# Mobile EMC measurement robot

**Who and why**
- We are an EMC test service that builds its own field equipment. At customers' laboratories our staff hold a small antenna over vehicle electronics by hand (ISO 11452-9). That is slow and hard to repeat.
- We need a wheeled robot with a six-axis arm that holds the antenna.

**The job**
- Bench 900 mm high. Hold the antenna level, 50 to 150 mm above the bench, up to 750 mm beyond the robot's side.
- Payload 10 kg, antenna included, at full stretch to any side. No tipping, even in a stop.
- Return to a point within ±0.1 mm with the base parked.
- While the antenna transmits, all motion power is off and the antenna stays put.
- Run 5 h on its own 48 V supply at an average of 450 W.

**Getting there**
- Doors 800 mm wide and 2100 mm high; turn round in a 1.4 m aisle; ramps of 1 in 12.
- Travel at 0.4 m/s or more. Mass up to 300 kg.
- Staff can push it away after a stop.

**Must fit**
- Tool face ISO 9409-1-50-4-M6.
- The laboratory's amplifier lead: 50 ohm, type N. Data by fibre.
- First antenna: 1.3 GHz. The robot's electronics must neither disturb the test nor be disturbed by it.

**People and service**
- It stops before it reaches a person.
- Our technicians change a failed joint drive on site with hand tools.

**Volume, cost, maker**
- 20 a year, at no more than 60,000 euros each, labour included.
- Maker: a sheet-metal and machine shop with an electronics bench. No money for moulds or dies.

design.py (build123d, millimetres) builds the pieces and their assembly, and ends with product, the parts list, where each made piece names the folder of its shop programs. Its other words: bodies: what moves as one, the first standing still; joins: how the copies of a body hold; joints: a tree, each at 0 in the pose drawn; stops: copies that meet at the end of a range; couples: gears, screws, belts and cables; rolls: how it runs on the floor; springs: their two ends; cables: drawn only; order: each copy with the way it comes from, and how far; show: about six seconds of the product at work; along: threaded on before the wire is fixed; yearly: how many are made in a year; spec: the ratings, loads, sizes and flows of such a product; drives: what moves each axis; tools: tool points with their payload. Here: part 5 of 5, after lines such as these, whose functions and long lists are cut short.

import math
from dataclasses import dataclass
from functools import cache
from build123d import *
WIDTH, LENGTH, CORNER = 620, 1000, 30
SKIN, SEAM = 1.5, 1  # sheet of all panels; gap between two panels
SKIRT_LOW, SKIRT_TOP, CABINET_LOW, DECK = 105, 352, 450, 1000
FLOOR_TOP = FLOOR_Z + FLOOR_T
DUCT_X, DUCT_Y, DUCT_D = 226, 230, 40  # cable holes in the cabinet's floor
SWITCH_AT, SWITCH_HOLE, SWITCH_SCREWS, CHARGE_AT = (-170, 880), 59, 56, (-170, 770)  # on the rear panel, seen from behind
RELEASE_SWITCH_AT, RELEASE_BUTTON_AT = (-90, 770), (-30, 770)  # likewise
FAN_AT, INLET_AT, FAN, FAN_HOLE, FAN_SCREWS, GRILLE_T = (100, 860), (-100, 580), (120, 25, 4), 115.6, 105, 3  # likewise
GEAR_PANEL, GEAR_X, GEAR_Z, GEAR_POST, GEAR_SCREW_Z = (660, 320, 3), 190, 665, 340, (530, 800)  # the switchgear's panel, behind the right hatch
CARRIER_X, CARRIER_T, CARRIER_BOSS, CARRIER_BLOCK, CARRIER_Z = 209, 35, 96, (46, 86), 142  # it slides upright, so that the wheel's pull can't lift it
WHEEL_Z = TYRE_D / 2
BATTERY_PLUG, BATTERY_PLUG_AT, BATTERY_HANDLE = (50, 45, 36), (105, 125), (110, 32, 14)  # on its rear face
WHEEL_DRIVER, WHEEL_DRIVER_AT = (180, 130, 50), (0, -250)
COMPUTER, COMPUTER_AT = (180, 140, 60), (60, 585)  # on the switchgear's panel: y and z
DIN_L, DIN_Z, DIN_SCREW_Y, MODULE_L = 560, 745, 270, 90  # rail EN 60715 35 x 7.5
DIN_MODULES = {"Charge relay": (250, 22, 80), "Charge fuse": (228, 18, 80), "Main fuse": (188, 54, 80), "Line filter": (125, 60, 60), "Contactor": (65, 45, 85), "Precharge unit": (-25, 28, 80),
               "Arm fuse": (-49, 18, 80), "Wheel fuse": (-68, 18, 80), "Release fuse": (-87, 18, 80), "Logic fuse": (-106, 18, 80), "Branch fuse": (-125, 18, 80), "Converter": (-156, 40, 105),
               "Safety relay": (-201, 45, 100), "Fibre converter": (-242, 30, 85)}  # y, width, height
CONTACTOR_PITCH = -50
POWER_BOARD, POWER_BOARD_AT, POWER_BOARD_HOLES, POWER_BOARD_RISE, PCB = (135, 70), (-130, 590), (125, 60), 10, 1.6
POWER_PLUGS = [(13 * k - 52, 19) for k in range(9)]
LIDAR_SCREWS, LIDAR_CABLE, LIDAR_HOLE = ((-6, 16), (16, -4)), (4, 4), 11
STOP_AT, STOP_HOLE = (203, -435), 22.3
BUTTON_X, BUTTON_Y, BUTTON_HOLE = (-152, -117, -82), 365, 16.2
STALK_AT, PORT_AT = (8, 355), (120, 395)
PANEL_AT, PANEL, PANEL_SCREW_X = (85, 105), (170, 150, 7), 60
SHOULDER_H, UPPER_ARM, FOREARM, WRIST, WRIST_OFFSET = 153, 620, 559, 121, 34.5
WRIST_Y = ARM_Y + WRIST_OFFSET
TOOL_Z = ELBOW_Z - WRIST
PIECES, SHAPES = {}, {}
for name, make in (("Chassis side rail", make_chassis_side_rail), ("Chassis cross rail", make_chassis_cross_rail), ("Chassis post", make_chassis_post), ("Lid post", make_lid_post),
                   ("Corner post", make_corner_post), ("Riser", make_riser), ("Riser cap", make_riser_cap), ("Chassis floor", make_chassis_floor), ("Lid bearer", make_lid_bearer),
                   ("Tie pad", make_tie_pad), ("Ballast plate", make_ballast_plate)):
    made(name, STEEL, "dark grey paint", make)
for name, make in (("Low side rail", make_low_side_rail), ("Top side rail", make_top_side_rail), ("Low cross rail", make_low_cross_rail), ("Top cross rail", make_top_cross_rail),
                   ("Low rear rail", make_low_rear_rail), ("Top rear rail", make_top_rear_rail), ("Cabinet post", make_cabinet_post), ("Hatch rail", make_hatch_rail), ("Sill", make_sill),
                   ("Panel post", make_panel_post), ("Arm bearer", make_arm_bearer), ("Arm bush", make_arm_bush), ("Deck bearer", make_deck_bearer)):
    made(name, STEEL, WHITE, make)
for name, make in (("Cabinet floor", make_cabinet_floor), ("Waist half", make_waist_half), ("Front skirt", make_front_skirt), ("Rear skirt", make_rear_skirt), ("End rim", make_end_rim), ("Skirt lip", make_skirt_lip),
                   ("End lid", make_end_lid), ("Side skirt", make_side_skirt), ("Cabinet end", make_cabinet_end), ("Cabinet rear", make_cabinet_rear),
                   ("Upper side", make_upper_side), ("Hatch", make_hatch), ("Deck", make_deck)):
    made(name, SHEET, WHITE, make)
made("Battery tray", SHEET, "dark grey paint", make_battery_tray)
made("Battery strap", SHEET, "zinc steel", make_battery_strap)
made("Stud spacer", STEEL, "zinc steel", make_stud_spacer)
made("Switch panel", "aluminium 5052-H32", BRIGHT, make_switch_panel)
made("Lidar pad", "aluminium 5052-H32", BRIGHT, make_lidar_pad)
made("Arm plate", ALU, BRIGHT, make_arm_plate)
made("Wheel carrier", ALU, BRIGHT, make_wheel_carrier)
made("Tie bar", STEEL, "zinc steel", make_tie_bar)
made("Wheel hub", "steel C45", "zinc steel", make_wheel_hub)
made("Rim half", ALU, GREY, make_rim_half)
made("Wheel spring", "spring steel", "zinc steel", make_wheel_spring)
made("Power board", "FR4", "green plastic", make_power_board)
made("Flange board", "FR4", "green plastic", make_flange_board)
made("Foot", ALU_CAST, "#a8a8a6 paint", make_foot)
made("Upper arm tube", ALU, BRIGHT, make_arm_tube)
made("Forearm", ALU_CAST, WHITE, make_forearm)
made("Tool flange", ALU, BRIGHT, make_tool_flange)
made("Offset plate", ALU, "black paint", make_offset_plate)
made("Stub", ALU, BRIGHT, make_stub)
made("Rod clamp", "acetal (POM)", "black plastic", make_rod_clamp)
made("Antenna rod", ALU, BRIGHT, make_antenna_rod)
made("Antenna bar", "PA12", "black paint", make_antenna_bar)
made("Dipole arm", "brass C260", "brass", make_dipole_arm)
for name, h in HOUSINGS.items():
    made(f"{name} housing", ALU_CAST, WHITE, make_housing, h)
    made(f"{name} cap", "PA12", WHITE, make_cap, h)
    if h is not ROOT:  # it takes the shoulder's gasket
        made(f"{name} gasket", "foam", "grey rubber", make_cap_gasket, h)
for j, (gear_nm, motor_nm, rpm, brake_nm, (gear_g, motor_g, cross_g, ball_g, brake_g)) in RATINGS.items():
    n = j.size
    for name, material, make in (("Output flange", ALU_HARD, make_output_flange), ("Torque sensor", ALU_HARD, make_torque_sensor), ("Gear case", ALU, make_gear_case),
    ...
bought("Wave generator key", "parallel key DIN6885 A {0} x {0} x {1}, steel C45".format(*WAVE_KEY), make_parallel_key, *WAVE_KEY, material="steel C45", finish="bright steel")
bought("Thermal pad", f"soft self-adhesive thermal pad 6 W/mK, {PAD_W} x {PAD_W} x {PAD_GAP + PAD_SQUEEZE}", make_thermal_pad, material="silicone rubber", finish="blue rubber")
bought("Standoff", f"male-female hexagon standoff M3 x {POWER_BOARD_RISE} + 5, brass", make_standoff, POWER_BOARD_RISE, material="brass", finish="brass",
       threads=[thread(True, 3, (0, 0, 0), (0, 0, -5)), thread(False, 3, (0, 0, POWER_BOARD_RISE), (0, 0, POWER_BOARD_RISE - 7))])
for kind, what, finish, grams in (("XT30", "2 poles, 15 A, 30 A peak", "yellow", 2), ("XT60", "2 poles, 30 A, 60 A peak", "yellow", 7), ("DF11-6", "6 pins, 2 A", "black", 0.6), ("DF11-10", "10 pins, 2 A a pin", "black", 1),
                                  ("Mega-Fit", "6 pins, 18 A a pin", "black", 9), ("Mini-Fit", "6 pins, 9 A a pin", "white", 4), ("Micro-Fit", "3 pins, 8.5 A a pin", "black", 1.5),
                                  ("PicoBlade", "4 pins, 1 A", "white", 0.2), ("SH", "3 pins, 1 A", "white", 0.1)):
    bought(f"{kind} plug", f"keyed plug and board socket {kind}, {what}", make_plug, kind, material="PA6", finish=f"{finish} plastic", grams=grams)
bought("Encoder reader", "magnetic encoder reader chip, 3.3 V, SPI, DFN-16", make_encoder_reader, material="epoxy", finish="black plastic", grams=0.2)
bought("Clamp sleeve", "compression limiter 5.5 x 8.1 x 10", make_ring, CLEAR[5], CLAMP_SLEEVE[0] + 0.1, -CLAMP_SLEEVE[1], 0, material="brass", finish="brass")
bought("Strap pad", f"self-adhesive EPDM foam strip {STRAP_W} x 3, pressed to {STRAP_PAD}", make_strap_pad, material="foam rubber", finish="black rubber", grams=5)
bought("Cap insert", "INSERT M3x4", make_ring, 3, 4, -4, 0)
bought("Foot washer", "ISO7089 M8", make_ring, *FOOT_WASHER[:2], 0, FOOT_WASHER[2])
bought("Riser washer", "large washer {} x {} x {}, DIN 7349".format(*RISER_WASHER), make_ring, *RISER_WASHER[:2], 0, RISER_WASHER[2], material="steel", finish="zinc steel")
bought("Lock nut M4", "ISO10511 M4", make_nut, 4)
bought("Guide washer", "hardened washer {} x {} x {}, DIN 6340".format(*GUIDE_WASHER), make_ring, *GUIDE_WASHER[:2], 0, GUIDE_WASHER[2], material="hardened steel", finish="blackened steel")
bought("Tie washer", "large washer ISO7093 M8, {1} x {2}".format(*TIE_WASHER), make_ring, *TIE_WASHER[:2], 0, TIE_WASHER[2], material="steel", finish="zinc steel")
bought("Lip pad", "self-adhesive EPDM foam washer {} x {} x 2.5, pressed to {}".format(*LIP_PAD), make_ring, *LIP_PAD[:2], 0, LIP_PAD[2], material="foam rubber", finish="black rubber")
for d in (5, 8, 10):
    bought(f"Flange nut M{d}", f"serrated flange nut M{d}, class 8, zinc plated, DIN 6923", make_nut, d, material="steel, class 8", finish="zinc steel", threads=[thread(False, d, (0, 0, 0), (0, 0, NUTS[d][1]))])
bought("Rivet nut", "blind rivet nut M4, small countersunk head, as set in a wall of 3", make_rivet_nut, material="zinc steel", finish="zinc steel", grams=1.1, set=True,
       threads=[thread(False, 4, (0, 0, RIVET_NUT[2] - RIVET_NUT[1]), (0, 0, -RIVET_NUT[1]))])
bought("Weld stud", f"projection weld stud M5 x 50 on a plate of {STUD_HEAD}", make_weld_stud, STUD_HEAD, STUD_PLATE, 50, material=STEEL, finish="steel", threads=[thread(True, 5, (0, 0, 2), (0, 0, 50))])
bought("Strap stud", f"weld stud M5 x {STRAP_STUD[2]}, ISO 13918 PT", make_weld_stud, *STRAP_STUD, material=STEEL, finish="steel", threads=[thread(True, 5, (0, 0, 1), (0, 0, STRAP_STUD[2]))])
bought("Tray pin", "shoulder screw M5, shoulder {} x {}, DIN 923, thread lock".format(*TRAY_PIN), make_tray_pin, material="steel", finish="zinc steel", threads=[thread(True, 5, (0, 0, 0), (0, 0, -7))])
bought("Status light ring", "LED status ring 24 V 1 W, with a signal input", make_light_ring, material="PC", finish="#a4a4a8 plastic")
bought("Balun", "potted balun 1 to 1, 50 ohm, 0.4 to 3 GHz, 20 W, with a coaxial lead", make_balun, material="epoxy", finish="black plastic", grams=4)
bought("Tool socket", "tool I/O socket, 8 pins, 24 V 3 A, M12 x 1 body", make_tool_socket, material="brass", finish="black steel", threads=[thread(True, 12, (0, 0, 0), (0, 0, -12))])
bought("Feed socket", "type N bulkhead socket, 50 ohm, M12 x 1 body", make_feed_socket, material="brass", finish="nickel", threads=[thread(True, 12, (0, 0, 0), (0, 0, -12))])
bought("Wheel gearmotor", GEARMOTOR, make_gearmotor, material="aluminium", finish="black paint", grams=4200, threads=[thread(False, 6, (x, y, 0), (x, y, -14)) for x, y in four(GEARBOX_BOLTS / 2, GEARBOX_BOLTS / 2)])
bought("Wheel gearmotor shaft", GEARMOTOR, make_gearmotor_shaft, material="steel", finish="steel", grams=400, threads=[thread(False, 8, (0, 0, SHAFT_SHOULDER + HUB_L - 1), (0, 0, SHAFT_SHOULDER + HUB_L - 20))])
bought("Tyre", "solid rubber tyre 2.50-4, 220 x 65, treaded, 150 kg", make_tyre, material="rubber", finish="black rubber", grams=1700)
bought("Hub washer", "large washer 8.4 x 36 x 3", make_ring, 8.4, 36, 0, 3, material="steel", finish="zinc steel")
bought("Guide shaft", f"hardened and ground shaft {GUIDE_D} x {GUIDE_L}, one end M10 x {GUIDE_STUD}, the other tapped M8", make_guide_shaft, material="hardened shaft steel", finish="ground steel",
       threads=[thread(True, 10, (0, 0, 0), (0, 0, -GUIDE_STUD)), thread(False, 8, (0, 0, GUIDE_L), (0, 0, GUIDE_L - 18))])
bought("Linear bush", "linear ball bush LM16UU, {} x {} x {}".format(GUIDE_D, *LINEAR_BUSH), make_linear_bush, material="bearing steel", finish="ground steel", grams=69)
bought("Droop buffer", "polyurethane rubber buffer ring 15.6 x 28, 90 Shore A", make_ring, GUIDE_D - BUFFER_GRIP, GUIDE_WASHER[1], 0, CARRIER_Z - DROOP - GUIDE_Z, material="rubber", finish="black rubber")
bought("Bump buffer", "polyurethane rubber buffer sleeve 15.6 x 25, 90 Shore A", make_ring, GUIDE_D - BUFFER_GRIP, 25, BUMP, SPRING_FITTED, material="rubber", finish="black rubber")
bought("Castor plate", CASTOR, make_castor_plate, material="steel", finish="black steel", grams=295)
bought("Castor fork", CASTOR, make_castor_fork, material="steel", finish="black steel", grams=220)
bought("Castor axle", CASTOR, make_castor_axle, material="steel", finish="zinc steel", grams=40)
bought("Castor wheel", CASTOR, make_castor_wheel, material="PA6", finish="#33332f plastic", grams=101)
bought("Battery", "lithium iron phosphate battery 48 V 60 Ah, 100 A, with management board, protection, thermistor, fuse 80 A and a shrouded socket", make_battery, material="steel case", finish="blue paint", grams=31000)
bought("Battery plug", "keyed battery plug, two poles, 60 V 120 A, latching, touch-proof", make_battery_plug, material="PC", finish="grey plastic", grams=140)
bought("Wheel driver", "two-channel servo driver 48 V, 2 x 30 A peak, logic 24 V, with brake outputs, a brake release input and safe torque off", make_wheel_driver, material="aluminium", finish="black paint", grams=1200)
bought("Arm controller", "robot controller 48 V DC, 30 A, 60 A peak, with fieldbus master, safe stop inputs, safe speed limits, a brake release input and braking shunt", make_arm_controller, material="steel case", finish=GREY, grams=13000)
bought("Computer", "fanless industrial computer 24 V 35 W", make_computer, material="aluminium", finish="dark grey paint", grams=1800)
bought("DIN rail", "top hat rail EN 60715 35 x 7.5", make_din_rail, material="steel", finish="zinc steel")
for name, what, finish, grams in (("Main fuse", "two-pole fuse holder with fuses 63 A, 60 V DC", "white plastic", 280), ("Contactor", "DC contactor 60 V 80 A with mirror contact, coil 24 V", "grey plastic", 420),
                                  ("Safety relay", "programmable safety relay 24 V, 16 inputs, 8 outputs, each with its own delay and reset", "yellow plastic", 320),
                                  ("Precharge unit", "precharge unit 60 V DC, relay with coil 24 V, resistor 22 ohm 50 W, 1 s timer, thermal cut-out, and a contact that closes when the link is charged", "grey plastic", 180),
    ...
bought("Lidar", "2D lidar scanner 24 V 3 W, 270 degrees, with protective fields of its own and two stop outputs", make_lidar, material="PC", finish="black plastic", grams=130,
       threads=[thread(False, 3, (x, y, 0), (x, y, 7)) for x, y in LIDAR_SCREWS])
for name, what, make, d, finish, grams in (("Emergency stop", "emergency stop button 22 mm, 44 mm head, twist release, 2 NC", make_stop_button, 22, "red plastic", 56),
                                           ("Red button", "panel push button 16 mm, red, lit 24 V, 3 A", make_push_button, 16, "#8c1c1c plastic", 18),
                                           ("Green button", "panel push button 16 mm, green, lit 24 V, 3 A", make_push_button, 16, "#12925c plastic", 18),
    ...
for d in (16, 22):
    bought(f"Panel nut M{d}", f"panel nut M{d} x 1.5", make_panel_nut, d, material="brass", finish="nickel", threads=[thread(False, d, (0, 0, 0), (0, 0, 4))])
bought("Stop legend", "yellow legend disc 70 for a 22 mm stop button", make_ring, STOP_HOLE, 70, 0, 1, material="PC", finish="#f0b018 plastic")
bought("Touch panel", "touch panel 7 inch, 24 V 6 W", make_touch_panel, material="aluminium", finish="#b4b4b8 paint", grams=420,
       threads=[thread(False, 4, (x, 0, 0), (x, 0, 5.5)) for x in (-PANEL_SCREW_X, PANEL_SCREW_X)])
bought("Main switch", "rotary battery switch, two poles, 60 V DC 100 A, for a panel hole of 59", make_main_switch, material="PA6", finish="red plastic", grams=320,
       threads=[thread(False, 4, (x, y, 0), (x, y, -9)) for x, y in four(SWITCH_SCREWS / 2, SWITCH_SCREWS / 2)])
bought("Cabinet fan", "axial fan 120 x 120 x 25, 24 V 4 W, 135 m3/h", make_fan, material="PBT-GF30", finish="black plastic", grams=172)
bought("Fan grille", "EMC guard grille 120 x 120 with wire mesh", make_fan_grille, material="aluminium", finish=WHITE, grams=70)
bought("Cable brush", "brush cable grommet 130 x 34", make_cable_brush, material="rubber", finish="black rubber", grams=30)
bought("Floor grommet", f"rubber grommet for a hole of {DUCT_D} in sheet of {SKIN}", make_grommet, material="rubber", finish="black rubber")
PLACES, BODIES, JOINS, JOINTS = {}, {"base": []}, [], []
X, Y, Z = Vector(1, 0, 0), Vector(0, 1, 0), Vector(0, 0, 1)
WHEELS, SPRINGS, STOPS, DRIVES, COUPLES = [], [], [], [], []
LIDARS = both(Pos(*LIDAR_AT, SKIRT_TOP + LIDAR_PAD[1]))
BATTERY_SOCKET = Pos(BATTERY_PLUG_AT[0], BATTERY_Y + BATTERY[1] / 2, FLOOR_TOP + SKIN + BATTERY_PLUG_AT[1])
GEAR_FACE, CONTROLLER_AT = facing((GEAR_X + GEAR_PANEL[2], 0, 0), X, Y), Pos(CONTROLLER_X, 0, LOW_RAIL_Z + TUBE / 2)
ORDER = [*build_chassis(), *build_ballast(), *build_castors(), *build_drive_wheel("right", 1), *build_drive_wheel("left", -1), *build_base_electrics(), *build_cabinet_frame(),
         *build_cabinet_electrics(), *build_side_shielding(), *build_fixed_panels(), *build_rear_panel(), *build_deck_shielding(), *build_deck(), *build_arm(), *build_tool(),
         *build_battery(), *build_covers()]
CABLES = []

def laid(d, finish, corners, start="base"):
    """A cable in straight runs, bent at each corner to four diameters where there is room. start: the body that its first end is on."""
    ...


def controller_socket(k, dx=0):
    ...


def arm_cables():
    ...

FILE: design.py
def base_cables():
    face, deck, front, under, over = GEAR_X + GEAR_PANEL[2], DECK - SKIN, -DIN_L / 2 - 6, DIN_Z - MODULE_L / 2 - 28, DIN_Z + MODULE_L / 2 + 28

    def terminal(name, way, side=0.0, second=0, depth=30):
        """In a module's top (way 1) or bottom (-1); side: toward the rear, in quarters of its width."""
        y, width, _ = DIN_MODULES[name]
        return Vector(face + depth, y + second * CONTACTOR_PITCH + side * width / 4, DIN_Z + way * MODULE_L / 2)

    def to(z, at):
        """Straight up or down from that place."""
        return [Vector(at), Vector(*tuple(at)[:2], z)]

    def out(x, at):
        return [at, Vector(x, at.Y, at.Z)]

    def link(a, b, z):
        return [*to(z, a), *to(z, b)[::-1]]

    def up_the_front(start, x, lane, z):
        """From below the rail round its front end, to that height."""
        return [(x, start.Y, start.Z), (x, front - lane, start.Z), (x, front - lane, z)]

    def duct(s, dx, dy, top):
        """Down from that height through the cabinet's floor."""
        return [(DUCT_X + dx, s * DUCT_Y + dy, z) for z in (top, CABINET_LOW - 60)]

    def on_board(k, dy=0):
        return (GEAR_FACE * Pos(*POWER_BOARD_AT, POWER_BOARD_RISE + PCB) * Pos(*POWER_PLUGS[k])).position + Z * dy

    def computer_plug(k, dx=0):
        return (GEAR_FACE * Pos(*COMPUTER_AT) * Pos(k * COMPUTER[0] / 5, COMPUTER[1] / 2 + 8, COMPUTER[2] / 2 - 4 + dx)).position

    def to_driver(k, dz=0):
        at = Vector(WHEEL_DRIVER_AT[0] + k * WHEEL_DRIVER[0] / 5, WHEEL_DRIVER_AT[1] + WHEEL_DRIVER[1] / 2 + 8, FLOOR_TOP + WHEEL_DRIVER[2] / 2 - 4 + dz)
        return [(at.X, -115 + 2 * dz, 290), (at.X, -115 + 2 * dz, at.Z), at]

    def to_rear(at, dx, dz, depth):
        """To the back of a fitting in the rear panel."""
        return [Vector(dx - at[0], LENGTH / 2 - SKIN - depth - back, at[1] + dz) for back in (70, 0)]

    def from_lidar(k, dx, z):
        return to(z, (LIDARS[k] * Pos(LIDAR_CABLE[0] + dx, LIDAR_CABLE[1])).position)

    def to_controller(k, z, dx=0):
        at = controller_socket(k, dx)
        return [(at.X, at.Y - 60, z), at - Y * 60, at]

    for side, finish in ((1, "red"), (-1, "black")):
        plug = (BATTERY_SOCKET * Pos(BATTERY_PLUG[0] / 2, 28, 8 * side)).position
        laid(9, finish, [*out(188, plug), (188, DUCT_Y + 7 * side, plug.Z), *duct(1, 0, 7 * side, 560)[::-1], *to(630, terminal("Main fuse", -1, side))[::-1]])
        laid(8, finish, [*to(SWITCH_AT[1] + 18, terminal("Main fuse", 1, side)), *to_rear(SWITCH_AT, 18 * side, 18, 45)])
        laid(8, finish, [*to(SWITCH_AT[1] - 18, terminal("Line filter", 1, side)), *to_rear(SWITCH_AT, 18 * side, -18, 45)])
    laid(8, "red", link(terminal("Line filter", -1, -1), terminal("Contactor", -1, -1), under))
    laid(8, "red", link(terminal("Contactor", 1, 1), terminal("Contactor", 1, -1, 1), over + 14))
    for fuse, depth in (("Arm fuse", 38), ("Wheel fuse", 46)):
        laid(6, "red", link(terminal("Contactor", -1, -1, 1, depth), terminal(fuse, -1, depth=depth), under))
    for way, z in ((1, over - 10), (-1, under + 10)):
        laid(3, "red", link(terminal("Contactor", way, -1, 1, 18), terminal("Precharge unit", way, -1, depth=18), z))
    laid(6, "red", [*to(870, terminal("Arm fuse", 1)), *to_controller(3, 870, 5)])
    fuse = terminal("Wheel fuse", 1)
    laid(6, "red", [*to(over + 6, fuse), (fuse.X, front, over + 6), (fuse.X, front, 590), *duct(-1, 0, -9, 520), *to_driver(1)])

    minus = lambda side, depth: to(under - 2, terminal("Line filter", -1, side, depth=depth))
    laid(6, "black", [*minus(1.5, 22), *up_the_front(minus(1.5, 22)[1], 284, 0, 780), (232, front - 8, 820), (232, front - 8, 880), *to_controller(3, 880, -5)])
    laid(6, "black", [*minus(1, 30), (275, *tuple(minus(1, 30)[1])[1:]), (275, -150, under - 12), *duct(-1, 8, -4, 540), *to_driver(0)])
    laid(3, "black", [*minus(0.5, 34), *up_the_front(minus(0.5, 34)[1], 267, 0, over), *to(over, terminal("Converter", 1, -1))[::-1]])
    feed = to(under + 12, terminal("Line filter", -1, -1.6, depth=34))
    laid(3, "red", [*feed, (260, feed[1].Y - 20, under + 12), (260, -70, under + 12), *to(under + 12, terminal("Logic fuse", -1, 1))[::-1]])
    laid(3, "red", link(terminal("Logic fuse", -1, -1, depth=18), terminal("Branch fuse", -1, -1, depth=18), under + 12))
    laid(3, "red", link(terminal("Branch fuse", 1), terminal("Converter", 1, 1), over - 10))
    laid(3, "red", [*to(860, terminal("Logic fuse", 1)), *to_controller(4, 860)])
    for side, finish in ((1, "red"), (-1, "black")):
        laid(3, finish, [*to(650, terminal("Converter", -1, side, depth=45)), *out(face + 45, on_board(0, 2 * side))[::-1]])

    laid(6, "red", link(terminal("Main fuse", 1, 0.5, depth=46), terminal("Charge fuse", 1, 1, depth=46), over - 6))
    laid(6, "red", link(terminal("Charge fuse", -1, -1, depth=46), terminal("Charge relay", -1, 1, depth=46), under + 6))
    for d, finish, start, dx, z in ((6, "red", terminal("Charge relay", 1, 1), 4, over + 20), (6, "black", terminal("Main fuse", 1, -1, depth=16), -4, over + 28), (3, "blue", terminal("Charge relay", 1, -1, depth=16), 0, over)):
        laid(d, finish, [*to(z, start), (start.X, 350, z), *to_rear(CHARGE_AT, dx, 0 if dx else 6, 40 - SKIN)])

    safety = lambda side, depth: terminal("Safety relay", 1, side, depth=depth)
    for k, (end, z) in enumerate(((terminal("Contactor", 1, -1, depth=48), 12), (terminal("Contactor", 1, 1, 1, 48), 6), (terminal("Precharge unit", 1, 1, depth=48), 0), (terminal("Charge relay", 1, -1, depth=48), 18))):
        laid(3, "yellow", link(safety(1.5 - 0.5 * (1, 2, 3, 0)[3 - k], 56), end, over + z))
    laid(4, "yellow", [*to(850, safety(-1.5, 16)), *to_controller(6, 850)])
    laid(4, "yellow", [*to(over - 8, safety(-1.5, 44)), (face + 44, front, over - 8), (face + 44, front, 590), *duct(-1, 8, 6, 520), *to_driver(-1, 4)])
    laid(5, "yellow", [*to(900, (*STOP_AT, DECK - 55)), *to(900, safety(-0.5, 30))[::-1]])
    laid(3, "yellow", [*to(925, (BUTTON_X[2], BUTTON_Y, DECK - 38)), *to(925, safety(0.5, 30))[::-1]])
    guard = lambda side, depth, z: to(z, terminal("Safety relay", -1, side, depth=depth))[::-1]
    laid(4, "yellow", [*from_lidar(0, -2.5, 298), (-168, -362, 298), (-168, -270, 305), *duct(-1, -8, -7, 560)[::-1], *guard(-1, 18, 660)])
    laid(4, "yellow", [*from_lidar(1, 0, 330), (195, 400, 330), (195, 280, 330), (DUCT_X + 11, DUCT_Y + 20, 330), *duct(1, 11, 0, 515)[::-1], (285, 180, 535), (285, -160, 535), *guard(-1, 34, 660)])

    release = lambda dx, dz: to_rear(RELEASE_SWITCH_AT, dx, dz, 70 - SKIN)[::-1]
    laid(3, "red", link(terminal("Logic fuse", -1, 1, depth=44), terminal("Release fuse", -1, -1, depth=44), under + 12))
    laid(3, "red", [*release(5, 5), (95, 300, 845), (95, -50, 845), *to(845, terminal("Release fuse", 1, depth=16))[::-1]])
    laid(3, "blue", [*release(-6, 0), *to_rear(RELEASE_BUTTON_AT, 0, 0, 38 - SKIN)])
    laid(3, "yellow", [*release(0, 5), (85, 300, 836), (85, -170, 836), *to(836, safety(0.5, 14))[::-1]])
    laid(4, "blue", [*release(-2, -5), (76, 300, 805), (76, -290, 805), *to_controller(6, 805, -7)])
    laid(3, "blue", [*release(5, -5), (95, 345, 600), (205, 345, 560), (DUCT_X - 11, DUCT_Y + 30, 560), *duct(1, -11, 0, 520), (160, 100, 340), *to_driver(0.25)])

    for s, body in ((1, "right carrier"), (-1, "left carrier")):
        plug = Vector(s * (CARRIER_X - CARRIER_T / 2 - 115), 0, WHEEL_Z + 52)
        laid(9, "orange", [*to(240, plug), (s * 72, -115, 240), *to_driver(2 * s)[1:]], body)
    from_board = lambda k, x, dy=0: out(x, on_board(k, dy))
    laid(4, "black", [*from_board(1, 262), (262, -60, 640), (262, -30, 680), *to(680, computer_plug(-2, 4))[::-1]])
    for k, name, d in ((2, "Fibre converter", 3), (3, "Safety relay", 4)):
        laid(d, "black", [*from_board(k, face + 50), *to(660, terminal(name, -1, 1, depth=50))[::-1]])
    for k, dy, d, x, lane, z, way in ((4, 0, 5, 250, 8, 935, to(935, (PANEL_AT[0] + 4, PANEL_AT[1], DECK))[::-1]), (5, -2, 3, 256, 14, 915, to(915, (BUTTON_X[0], BUTTON_Y, DECK - 38))[::-1]),
                                      (5, 2, 3, 260, 18, 920, to(920, (BUTTON_X[1], BUTTON_Y, DECK - 38))[::-1]), (6, 0, 3, 264, 22, 910, to(910, (*STALK_AT, DECK - 45))[::-1]),
                                      (7, 0, 4, 244, 28, 845, to_controller(5, 845)), (8, 0, 3, 240, 34, 905, to_rear(FAN_AT, -45, 45, FAN[1]))):
        start = on_board(k, dy)
        laid(d, "black", [start, *up_the_front(start, x, lane, z), *way])

    def from_computer(k, dx, x, z):
        start = to(z, computer_plug(k, dx))
        return [*start, (x, start[1].Y, z)]

    laid(4, "grey", [*from_computer(-2, -4, 270, 688), (270, -30, 640), (270, -120, 560), *duct(-1, -2, 10, 510), *to_driver(-1, -4)])
    laid(5, "black", [*from_computer(-1, 0, 280, 688), (280, 0, 630), (280, -120, 550), *duct(-1, -9, 1, 505), (-175, -260, 320), (-175, -370, 310), *from_lidar(0, 2.5, 310)[::-1]])
    for k, dx, d, finish, x, lane, z, way in ((0, 0, 5, "green", 292, 10, 770, [(240, front - 16, 815), (240, front - 16, 890), *to_controller(0, 890)]),
                                              (1, 0, 4, "grey", 300, 18, 770, [(254, front - 24, 815), (254, front - 24, 940), *to(940, (PANEL_AT[0] - 4, PANEL_AT[1], DECK))[::-1]])):
        start = from_computer(k, dx, x, 688)
        laid(d, finish, [*start[:2], *up_the_front(start[1], x, lane, z), *way])
    laid(4, "grey", [*from_computer(2, 0, 276, 692), (276, -215, 684), *to(684, terminal("Fibre converter", -1, -1))[::-1]])
    laid(3, "orange", [*to(930, (*PORT_AT, DECK - 26)), *to(930, terminal("Fibre converter", 1))[::-1]])


arm_cables()
base_cables()


def placed(piece):
    make, sizes = SHAPES[piece]
    shape = make(*sizes)
    return [place * shape for place in PLACES[piece]]


if __name__ == "__main__":
    assembly = Compound(children=[
        *placed("Chassis side rail"),  # Chassis side rail
        *placed("Chassis cross rail"),  # Chassis cross rail
        *placed("Chassis post"),  # Chassis post
        *placed("Lid post"),  # Lid post
        *placed("Corner post"),  # Corner post
        *placed("Riser"),  # Riser
        *placed("Riser cap"),  # Riser cap
        *placed("Chassis floor"),  # Chassis floor
        *placed("Lid bearer"),  # Lid bearer
        *placed("Tie pad"),  # Tie pad
        *placed("Ballast plate"),  # Ballast plate
        *placed("Low side rail"),  # Low side rail
        *placed("Top side rail"),  # Top side rail
        *placed("Low cross rail"),  # Low cross rail
        *placed("Top cross rail"),  # Top cross rail
        *placed("Low rear rail"),  # Low rear rail
        *placed("Top rear rail"),  # Top rear rail
        *placed("Cabinet post"),  # Cabinet post
        *placed("Hatch rail"),  # Hatch rail
        *placed("Sill"),  # Sill
        *placed("Panel post"),  # Panel post
        *placed("Arm bearer"),  # Arm bearer
        *placed("Arm bush"),  # Arm bush
        *placed("Deck bearer"),  # Deck bearer
        *placed("Cabinet floor"),  # Cabinet floor
        *placed("Waist half"),  # Waist half
        *placed("Front skirt"),  # Front skirt
        *placed("Rear skirt"),  # Rear skirt
        *placed("End rim"),  # End rim
        *placed("Skirt lip"),  # Skirt lip
        *placed("End lid"),  # End lid
        *placed("Side skirt"),  # Side skirt
        *placed("Cabinet end"),  # Cabinet end
        *placed("Cabinet rear"),  # Cabinet rear
        *placed("Upper side"),  # Upper side
        *placed("Hatch"),  # Hatch
        *placed("Deck"),  # Deck
        *placed("Battery tray"),  # Battery tray
        *placed("Battery strap"),  # Battery strap
        *placed("Stud spacer"),  # Stud spacer
        *placed("Switch panel"),  # Switch panel
        *placed("Lidar pad"),  # Lidar pad
        *placed("Arm plate"),  # Arm plate
        *placed("Wheel carrier"),  # Wheel carrier
        *placed("Tie bar"),  # Tie bar
        *placed("Wheel hub"),  # Wheel hub
        *placed("Rim half"),  # Rim half
        *placed("Wheel spring"),  # Wheel spring
        *placed("Power board"),  # Power board
        *placed("Flange board"),  # Flange board
        *placed("Foot"),  # Foot
        *placed("Upper arm tube"),  # Upper arm tube
        *placed("Forearm"),  # Forearm
        *placed("Tool flange"),  # Tool flange
        *placed("Offset plate"),  # Offset plate
        *placed("Stub"),  # Stub
        *placed("Rod clamp"),  # Rod clamp
        *placed("Antenna rod"),  # Antenna rod
        *placed("Antenna bar"),  # Antenna bar
        *placed("Dipole arm"),  # Dipole arm
        *placed("Shoulder housing"),  # Shoulder housing
        *placed("Shoulder cap"),  # Shoulder cap
        *placed("Shoulder gasket"),  # Shoulder gasket
        *placed("Arm root housing"),  # Arm root housing
        *placed("Arm root cap"),  # Arm root cap
        *placed("Arm head housing"),  # Arm head housing
        *placed("Arm head cap"),  # Arm head cap
        *placed("Arm head gasket"),  # Arm head gasket
        *placed("Elbow housing"),  # Elbow housing
        *placed("Elbow cap"),  # Elbow cap
        *placed("Elbow gasket"),  # Elbow gasket
        *placed("Knuckle housing"),  # Knuckle housing
        *placed("Knuckle cap"),  # Knuckle cap
        *placed("Knuckle gasket"),  # Knuckle gasket
        *placed("Wrist housing"),  # Wrist housing
        *placed("Wrist cap"),  # Wrist cap
        *placed("Wrist gasket"),  # Wrist gasket
        *placed("Output flange 32"),  # Output flange 32
        *placed("Torque sensor 32"),  # Torque sensor 32
        *placed("Gear case 32"),  # Gear case 32
        *placed("Front shield 32"),  # Front shield 32
        *placed("Motor case 32"),  # Motor case 32
        *placed("Heat sink 32"),  # Heat sink 32
        *placed("Encoder hub 32"),  # Encoder hub 32
        *placed("Outer clamp ring 32"),  # Outer clamp ring 32
        *placed("Inner clamp ring 32"),  # Inner clamp ring 32
        *placed("Rotor shaft 32"),  # Rotor shaft 32
        *placed("Cable tube 32"),  # Cable tube 32
        *placed("Drive board 32"),  # Drive board 32
        *placed("Circular spline 32"),  # Circular spline 32
        *placed("Flexspline 32"),  # Flexspline 32
        *placed("Wave generator 32"),  # Wave generator 32
        *placed("Circlip 32"),  # Circlip 32
        *placed("Stator 32"),  # Stator 32
        *placed("Rotor 32"),  # Rotor 32
        *placed("Output bearing 32 inner ring"),  # Output bearing 32 inner ring
        *placed("Rotor bearing 32 inner ring"),  # Rotor bearing 32 inner ring
        *placed("Tube bearing 32 inner ring"),  # Tube bearing 32 inner ring
        *placed("Output bearing 32 outer ring"),  # Output bearing 32 outer ring
        *placed("Rotor bearing 32 outer ring"),  # Rotor bearing 32 outer ring
        *placed("Tube bearing 32 outer ring"),  # Tube bearing 32 outer ring
        *placed("Brake body 32"),  # Brake body 32
        *placed("Brake disc 32"),  # Brake disc 32
        *placed("Motor encoder ring 32"),  # Motor encoder ring 32
        *placed("Output encoder ring 32"),  # Output encoder ring 32
        *placed("Gauge bridge 32"),  # Gauge bridge 32
        *placed("Wave spring 32"),  # Wave spring 32
        *placed("Shaft seal 32"),  # Shaft seal 32
        *placed("Grease seal 32"),  # Grease seal 32
        *placed("Output seal 32"),  # Output seal 32
        *placed("Hub seal 32"),  # Hub seal 32
        *placed("Tube seal 32"),  # Tube seal 32
        *placed("Friction shim 32"),  # Friction shim 32
        *placed("Lead sleeve 32"),  # Lead sleeve 32
        *placed("Output flange 25"),  # Output flange 25
        *placed("Torque sensor 25"),  # Torque sensor 25
        *placed("Gear case 25"),  # Gear case 25
        *placed("Front shield 25"),  # Front shield 25
        *placed("Motor case 25"),  # Motor case 25
        *placed("Heat sink 25"),  # Heat sink 25
        *placed("Encoder hub 25"),  # Encoder hub 25
        *placed("Outer clamp ring 25"),  # Outer clamp ring 25
        *placed("Inner clamp ring 25"),  # Inner clamp ring 25
        *placed("Rotor shaft 25"),  # Rotor shaft 25
        *placed("Cable tube 25"),  # Cable tube 25
        *placed("Drive board 25"),  # Drive board 25
        *placed("Circular spline 25"),  # Circular spline 25
        *placed("Flexspline 25"),  # Flexspline 25
        *placed("Wave generator 25"),  # Wave generator 25
        *placed("Circlip 25"),  # Circlip 25
        *placed("Stator 25"),  # Stator 25
        *placed("Rotor 25"),  # Rotor 25
        *placed("Output bearing 25 inner ring"),  # Output bearing 25 inner ring
        *placed("Rotor bearing 25 inner ring"),  # Rotor bearing 25 inner ring
        *placed("Tube bearing 25 inner ring"),  # Tube bearing 25 inner ring
        *placed("Output bearing 25 outer ring"),  # Output bearing 25 outer ring
        *placed("Rotor bearing 25 outer ring"),  # Rotor bearing 25 outer ring
        *placed("Tube bearing 25 outer ring"),  # Tube bearing 25 outer ring
        *placed("Brake body 25"),  # Brake body 25
        *placed("Brake disc 25"),  # Brake disc 25
        *placed("Motor encoder ring 25"),  # Motor encoder ring 25
        *placed("Output encoder ring 25"),  # Output encoder ring 25
        *placed("Gauge bridge 25"),  # Gauge bridge 25
        *placed("Wave spring 25"),  # Wave spring 25
        *placed("Shaft seal 25"),  # Shaft seal 25
        *placed("Grease seal 25"),  # Grease seal 25
        *placed("Output seal 25"),  # Output seal 25
        *placed("Hub seal 25"),  # Hub seal 25
        *placed("Tube seal 25"),  # Tube seal 25
        *placed("Friction shim 25"),  # Friction shim 25
        *placed("Lead sleeve 25"),  # Lead sleeve 25
        *placed("Output flange 17"),  # Output flange 17
        *placed("Torque sensor 17"),  # Torque sensor 17
        *placed("Gear case 17"),  # Gear case 17
        *placed("Front shield 17"),  # Front shield 17
        *placed("Motor case 17"),  # Motor case 17
        *placed("Heat sink 17"),  # Heat sink 17
        *placed("Encoder hub 17"),  # Encoder hub 17
        *placed("Outer clamp ring 17"),  # Outer clamp ring 17
        *placed("Inner clamp ring 17"),  # Inner clamp ring 17
        *placed("Rotor shaft 17"),  # Rotor shaft 17
        *placed("Cable tube 17"),  # Cable tube 17
        *placed("Drive board 17"),  # Drive board 17
        *placed("Circular spline 17"),  # Circular spline 17
        *placed("Flexspline 17"),  # Flexspline 17
        *placed("Wave generator 17"),  # Wave generator 17
        *placed("Circlip 17"),  # Circlip 17

        *placed("Stator 17"),  # Stator 17
        *placed("Rotor 17"),  # Rotor 17
        *placed("Output bearing 17 inner ring"),  # Output bearing 17 inner ring
        *placed("Rotor bearing 17 inner ring"),  # Rotor bearing 17 inner ring
        *placed("Tube bearing 17 inner ring"),  # Tube bearing 17 inner ring
        *placed("Output bearing 17 outer ring"),  # Output bearing 17 outer ring
        *placed("Rotor bearing 17 outer ring"),  # Rotor bearing 17 outer ring
        *placed("Tube bearing 17 outer ring"),  # Tube bearing 17 outer ring
        *placed("Brake body 17"),  # Brake body 17
        *placed("Brake disc 17"),  # Brake disc 17
        *placed("Motor encoder ring 17"),  # Motor encoder ring 17
        *placed("Output encoder ring 17"),  # Output encoder ring 17
        *placed("Gauge bridge 17"),  # Gauge bridge 17
        *placed("Wave spring 17"),  # Wave spring 17
        *placed("Shaft seal 17"),  # Shaft seal 17
        *placed("Grease seal 17"),  # Grease seal 17
        *placed("Output seal 17"),  # Output seal 17
        *placed("Hub seal 17"),  # Hub seal 17
        *placed("Tube seal 17"),  # Tube seal 17
        *placed("Friction shim 17"),  # Friction shim 17
        *placed("Lead sleeve 17"),  # Lead sleeve 17
        *placed("Wave generator key"),  # Wave generator key
        *placed("Thermal pad"),  # Thermal pad
        *placed("Standoff"),  # Standoff
        *placed("XT30 plug"),  # XT30 plug
        *placed("XT60 plug"),  # XT60 plug
        *placed("DF11-6 plug"),  # DF11-6 plug
        *placed("DF11-10 plug"),  # DF11-10 plug
        *placed("Mega-Fit plug"),  # Mega-Fit plug
        *placed("Mini-Fit plug"),  # Mini-Fit plug
        *placed("Micro-Fit plug"),  # Micro-Fit plug
        *placed("PicoBlade plug"),  # PicoBlade plug
        *placed("SH plug"),  # SH plug
        *placed("Encoder reader"),  # Encoder reader
        *placed("Clamp sleeve"),  # Clamp sleeve
        *placed("Strap pad"),  # Strap pad
        *placed("Cap insert"),  # Cap insert
        *placed("Foot washer"),  # Foot washer
        *placed("Riser washer"),  # Riser washer
        *placed("Lock nut M4"),  # Lock nut M4
        *placed("Guide washer"),  # Guide washer
        *placed("Tie washer"),  # Tie washer
        *placed("Lip pad"),  # Lip pad
        *placed("Flange nut M5"),  # Flange nut M5
        *placed("Flange nut M8"),  # Flange nut M8
        *placed("Flange nut M10"),  # Flange nut M10
        *placed("Rivet nut"),  # Rivet nut
        *placed("Weld stud"),  # Weld stud
        *placed("Strap stud"),  # Strap stud
        *placed("Tray pin"),  # Tray pin
        *placed("Status light ring"),  # Status light ring
        *placed("Balun"),  # Balun
        *placed("Tool socket"),  # Tool socket
        *placed("Feed socket"),  # Feed socket
        *placed("Wheel gearmotor"),  # Wheel gearmotor
        *placed("Wheel gearmotor shaft"),  # Wheel gearmotor shaft
        *placed("Tyre"),  # Tyre
        *placed("Hub washer"),  # Hub washer
        *placed("Guide shaft"),  # Guide shaft
        *placed("Linear bush"),  # Linear bush
        *placed("Droop buffer"),  # Droop buffer
        *placed("Bump buffer"),  # Bump buffer
        *placed("Castor plate"),  # Castor plate
        *placed("Castor fork"),  # Castor fork
        *placed("Castor axle"),  # Castor axle
        *placed("Castor wheel"),  # Castor wheel
        *placed("Battery"),  # Battery
        *placed("Battery plug"),  # Battery plug
        *placed("Wheel driver"),  # Wheel driver
        *placed("Arm controller"),  # Arm controller
        *placed("Computer"),  # Computer
        *placed("DIN rail"),  # DIN rail
        *placed("Main fuse"),  # Main fuse
        *placed("Contactor"),  # Contactor
        *placed("Safety relay"),  # Safety relay
        *placed("Precharge unit"),  # Precharge unit
        *placed("Charge relay"),  # Charge relay
        *placed("Converter"),  # Converter
        *placed("Line filter"),  # Line filter
        *placed("Fibre converter"),  # Fibre converter
        *placed("Charge fuse"),  # Charge fuse
        *placed("Arm fuse"),  # Arm fuse
        *placed("Wheel fuse"),  # Wheel fuse
        *placed("Release fuse"),  # Release fuse
        *placed("Logic fuse"),  # Logic fuse
        *placed("Branch fuse"),  # Branch fuse
        *placed("Lidar"),  # Lidar
        *placed("Emergency stop"),  # Emergency stop
        *placed("Red button"),  # Red button
        *placed("Green button"),  # Green button
        *placed("Jog stick"),  # Jog stick
        *placed("Charging socket"),  # Charging socket
        *placed("Release switch"),  # Release switch
        *placed("Release button"),  # Release button
        *placed("Fibre port"),  # Fibre port
        *placed("Panel nut M16"),  # Panel nut M16
        *placed("Panel nut M22"),  # Panel nut M22
        *placed("Stop legend"),  # Stop legend
        *placed("Touch panel"),  # Touch panel
        *placed("Main switch"),  # Main switch
        *placed("Cabinet fan"),  # Cabinet fan
        *placed("Fan grille"),  # Fan grille
        *placed("Cable brush"),  # Cable brush
        *placed("Floor grommet"),  # Floor grommet
        *placed("Button screw M8x20, thread lock"),  # Button screw M8x20, thread lock
        *placed("Cap screw M6x45, thread lock"),  # Cap screw M6x45, thread lock
        *placed("Cap screw M8x20, thread lock"),  # Cap screw M8x20, thread lock
        *placed("Cap screw M8x16, thread lock"),  # Cap screw M8x16, thread lock
        *placed("Button screw M4x8, thread lock"),  # Button screw M4x8, thread lock
        *placed("Button screw M4x6, thread lock"),  # Button screw M4x6, thread lock
        *placed("Cap screw M3x12"),  # Cap screw M3x12
        *placed("Cap screw M10x20, thread lock"),  # Cap screw M10x20, thread lock
        *placed("Button screw M4x12, thread lock"),  # Button screw M4x12, thread lock
        *placed("Button screw M3x6, thread lock"),  # Button screw M3x6, thread lock
        *placed("Finger strip 730"),  # Finger strip 730
        *placed("Finger strip 320"),  # Finger strip 320
        *placed("Finger strip 450"),  # Finger strip 450
        *placed("Button screw M4x8"),  # Button screw M4x8
        *placed("Button screw M4x12"),  # Button screw M4x12
        *placed("Button screw M4x16"),  # Button screw M4x16
        *placed("Finger strip 90"),  # Finger strip 90
        *placed("Dowel 6x16"),  # Dowel 6x16
        *placed("Dowel 4x12"),  # Dowel 4x12
        *placed("Dowel 5x10"),  # Dowel 5x10
        *placed("Dowel 4x20"),  # Dowel 4x20
        *placed("Sunk screw M4x12, thread lock"),  # Sunk screw M4x12, thread lock
        *placed("Cap screw M5x16, thread lock"),  # Cap screw M5x16, thread lock
        *placed("Cap screw M5x25, thread lock"),  # Cap screw M5x25, thread lock
        *placed("Sunk screw M3x8, thread lock"),  # Sunk screw M3x8, thread lock
        *placed("Cap screw M3x25, thread lock"),  # Cap screw M3x25, thread lock
        *placed("Cap screw M3x30, thread lock"),  # Cap screw M3x30, thread lock
        *placed("Sunk screw M3x16, thread lock"),  # Sunk screw M3x16, thread lock
        *placed("Set screw M3x4, thread lock"),  # Set screw M3x4, thread lock
        *placed("Cap screw M3x8"),  # Cap screw M3x8
        *placed("Dowel 4x10"),  # Dowel 4x10
        *placed("Sunk screw M3x10, thread lock"),  # Sunk screw M3x10, thread lock
        *placed("Cap screw M4x12, thread lock"),  # Cap screw M4x12, thread lock
        *placed("Cap screw M4x20, thread lock"),  # Cap screw M4x20, thread lock
        *placed("Cap screw M6x16, thread lock"),  # Cap screw M6x16, thread lock
        *placed("Cap screw M3x20, thread lock"),  # Cap screw M3x20, thread lock
        *placed("Dowel 3x8"),  # Dowel 3x8
        *placed("Dowel 4x18"),  # Dowel 4x18
        *placed("Cap screw M3x12, thread lock"),  # Cap screw M3x12, thread lock
        *placed("Sunk screw M3x6, thread lock"),  # Sunk screw M3x6, thread lock
        *placed("Cap screw M3x16, thread lock"),  # Cap screw M3x16, thread lock
        *placed("Sunk screw M3x12, thread lock"),  # Sunk screw M3x12, thread lock
        *placed("Sunk screw M4x10, thread lock"),  # Sunk screw M4x10, thread lock
        *placed("Cap screw M4x8, thread lock"),  # Cap screw M4x8, thread lock
        *placed("Cap screw M8x45, thread lock"),  # Cap screw M8x45, thread lock
        *placed("Dowel 6x12"),  # Dowel 6x12
        *placed("Cap screw M5x20, thread lock"),  # Cap screw M5x20, thread lock
        *placed("Set screw M5x12"),  # Set screw M5x12
        *placed("Cap screw M6x25, thread lock"),  # Cap screw M6x25, thread lock
        *placed("Button screw M5x8, thread lock"),  # Button screw M5x8, thread lock
        *placed("Button screw M4x10, thread lock"),  # Button screw M4x10, thread lock
    ])

product = {
    "name": "Mobile EMC measurement robot with a six-axis arm",
    "yearly": 20,
    "pieces": PIECES,
    "bodies": BODIES,
    "joins": JOINS,
    "joints": JOINTS,
    "stops": STOPS,
    "couples": COUPLES,
    "springs": SPRINGS,
    "drives": DRIVES,
    "tools": [{"on": "Tool flange-1", "at": [FOREARM, WRIST_Y, TOOL_Z], "payload_kg": 10}],  # the antenna tool counts toward it
    "rolls": {"along": [0, -1, 0], "wheels": WHEELS},
    "cables": CABLES,
    "order": ORDER,
    "show": [{"move": {"roll": 400}, "seconds": 1.5},
             {"move": {"J2": 35, "J3": -45, "J5": 10, "J6": 180}, "seconds": 1.5},
             {"move": {"J1": -35, "J4": 25, "J5": -20}, "seconds": 1.2},
             {"move": {"J1": 35, "J4": -25, "J6": -180}, "seconds": 1.8},
             {"move": {"J1": 0, "J2": 0, "J3": 0, "J4": 0, "J5": 0, "J6": 0}, "seconds": 1.5}],
    # The mass is an estimate: 40 kg of arm and tool, 31 of battery, 20 of ballast, and 204 of frames, skins, drives, electrics, cables and paint.
    "spec": {"grams": 295000, "volts": 48, "watts": 450, "run_hours": 5},
}
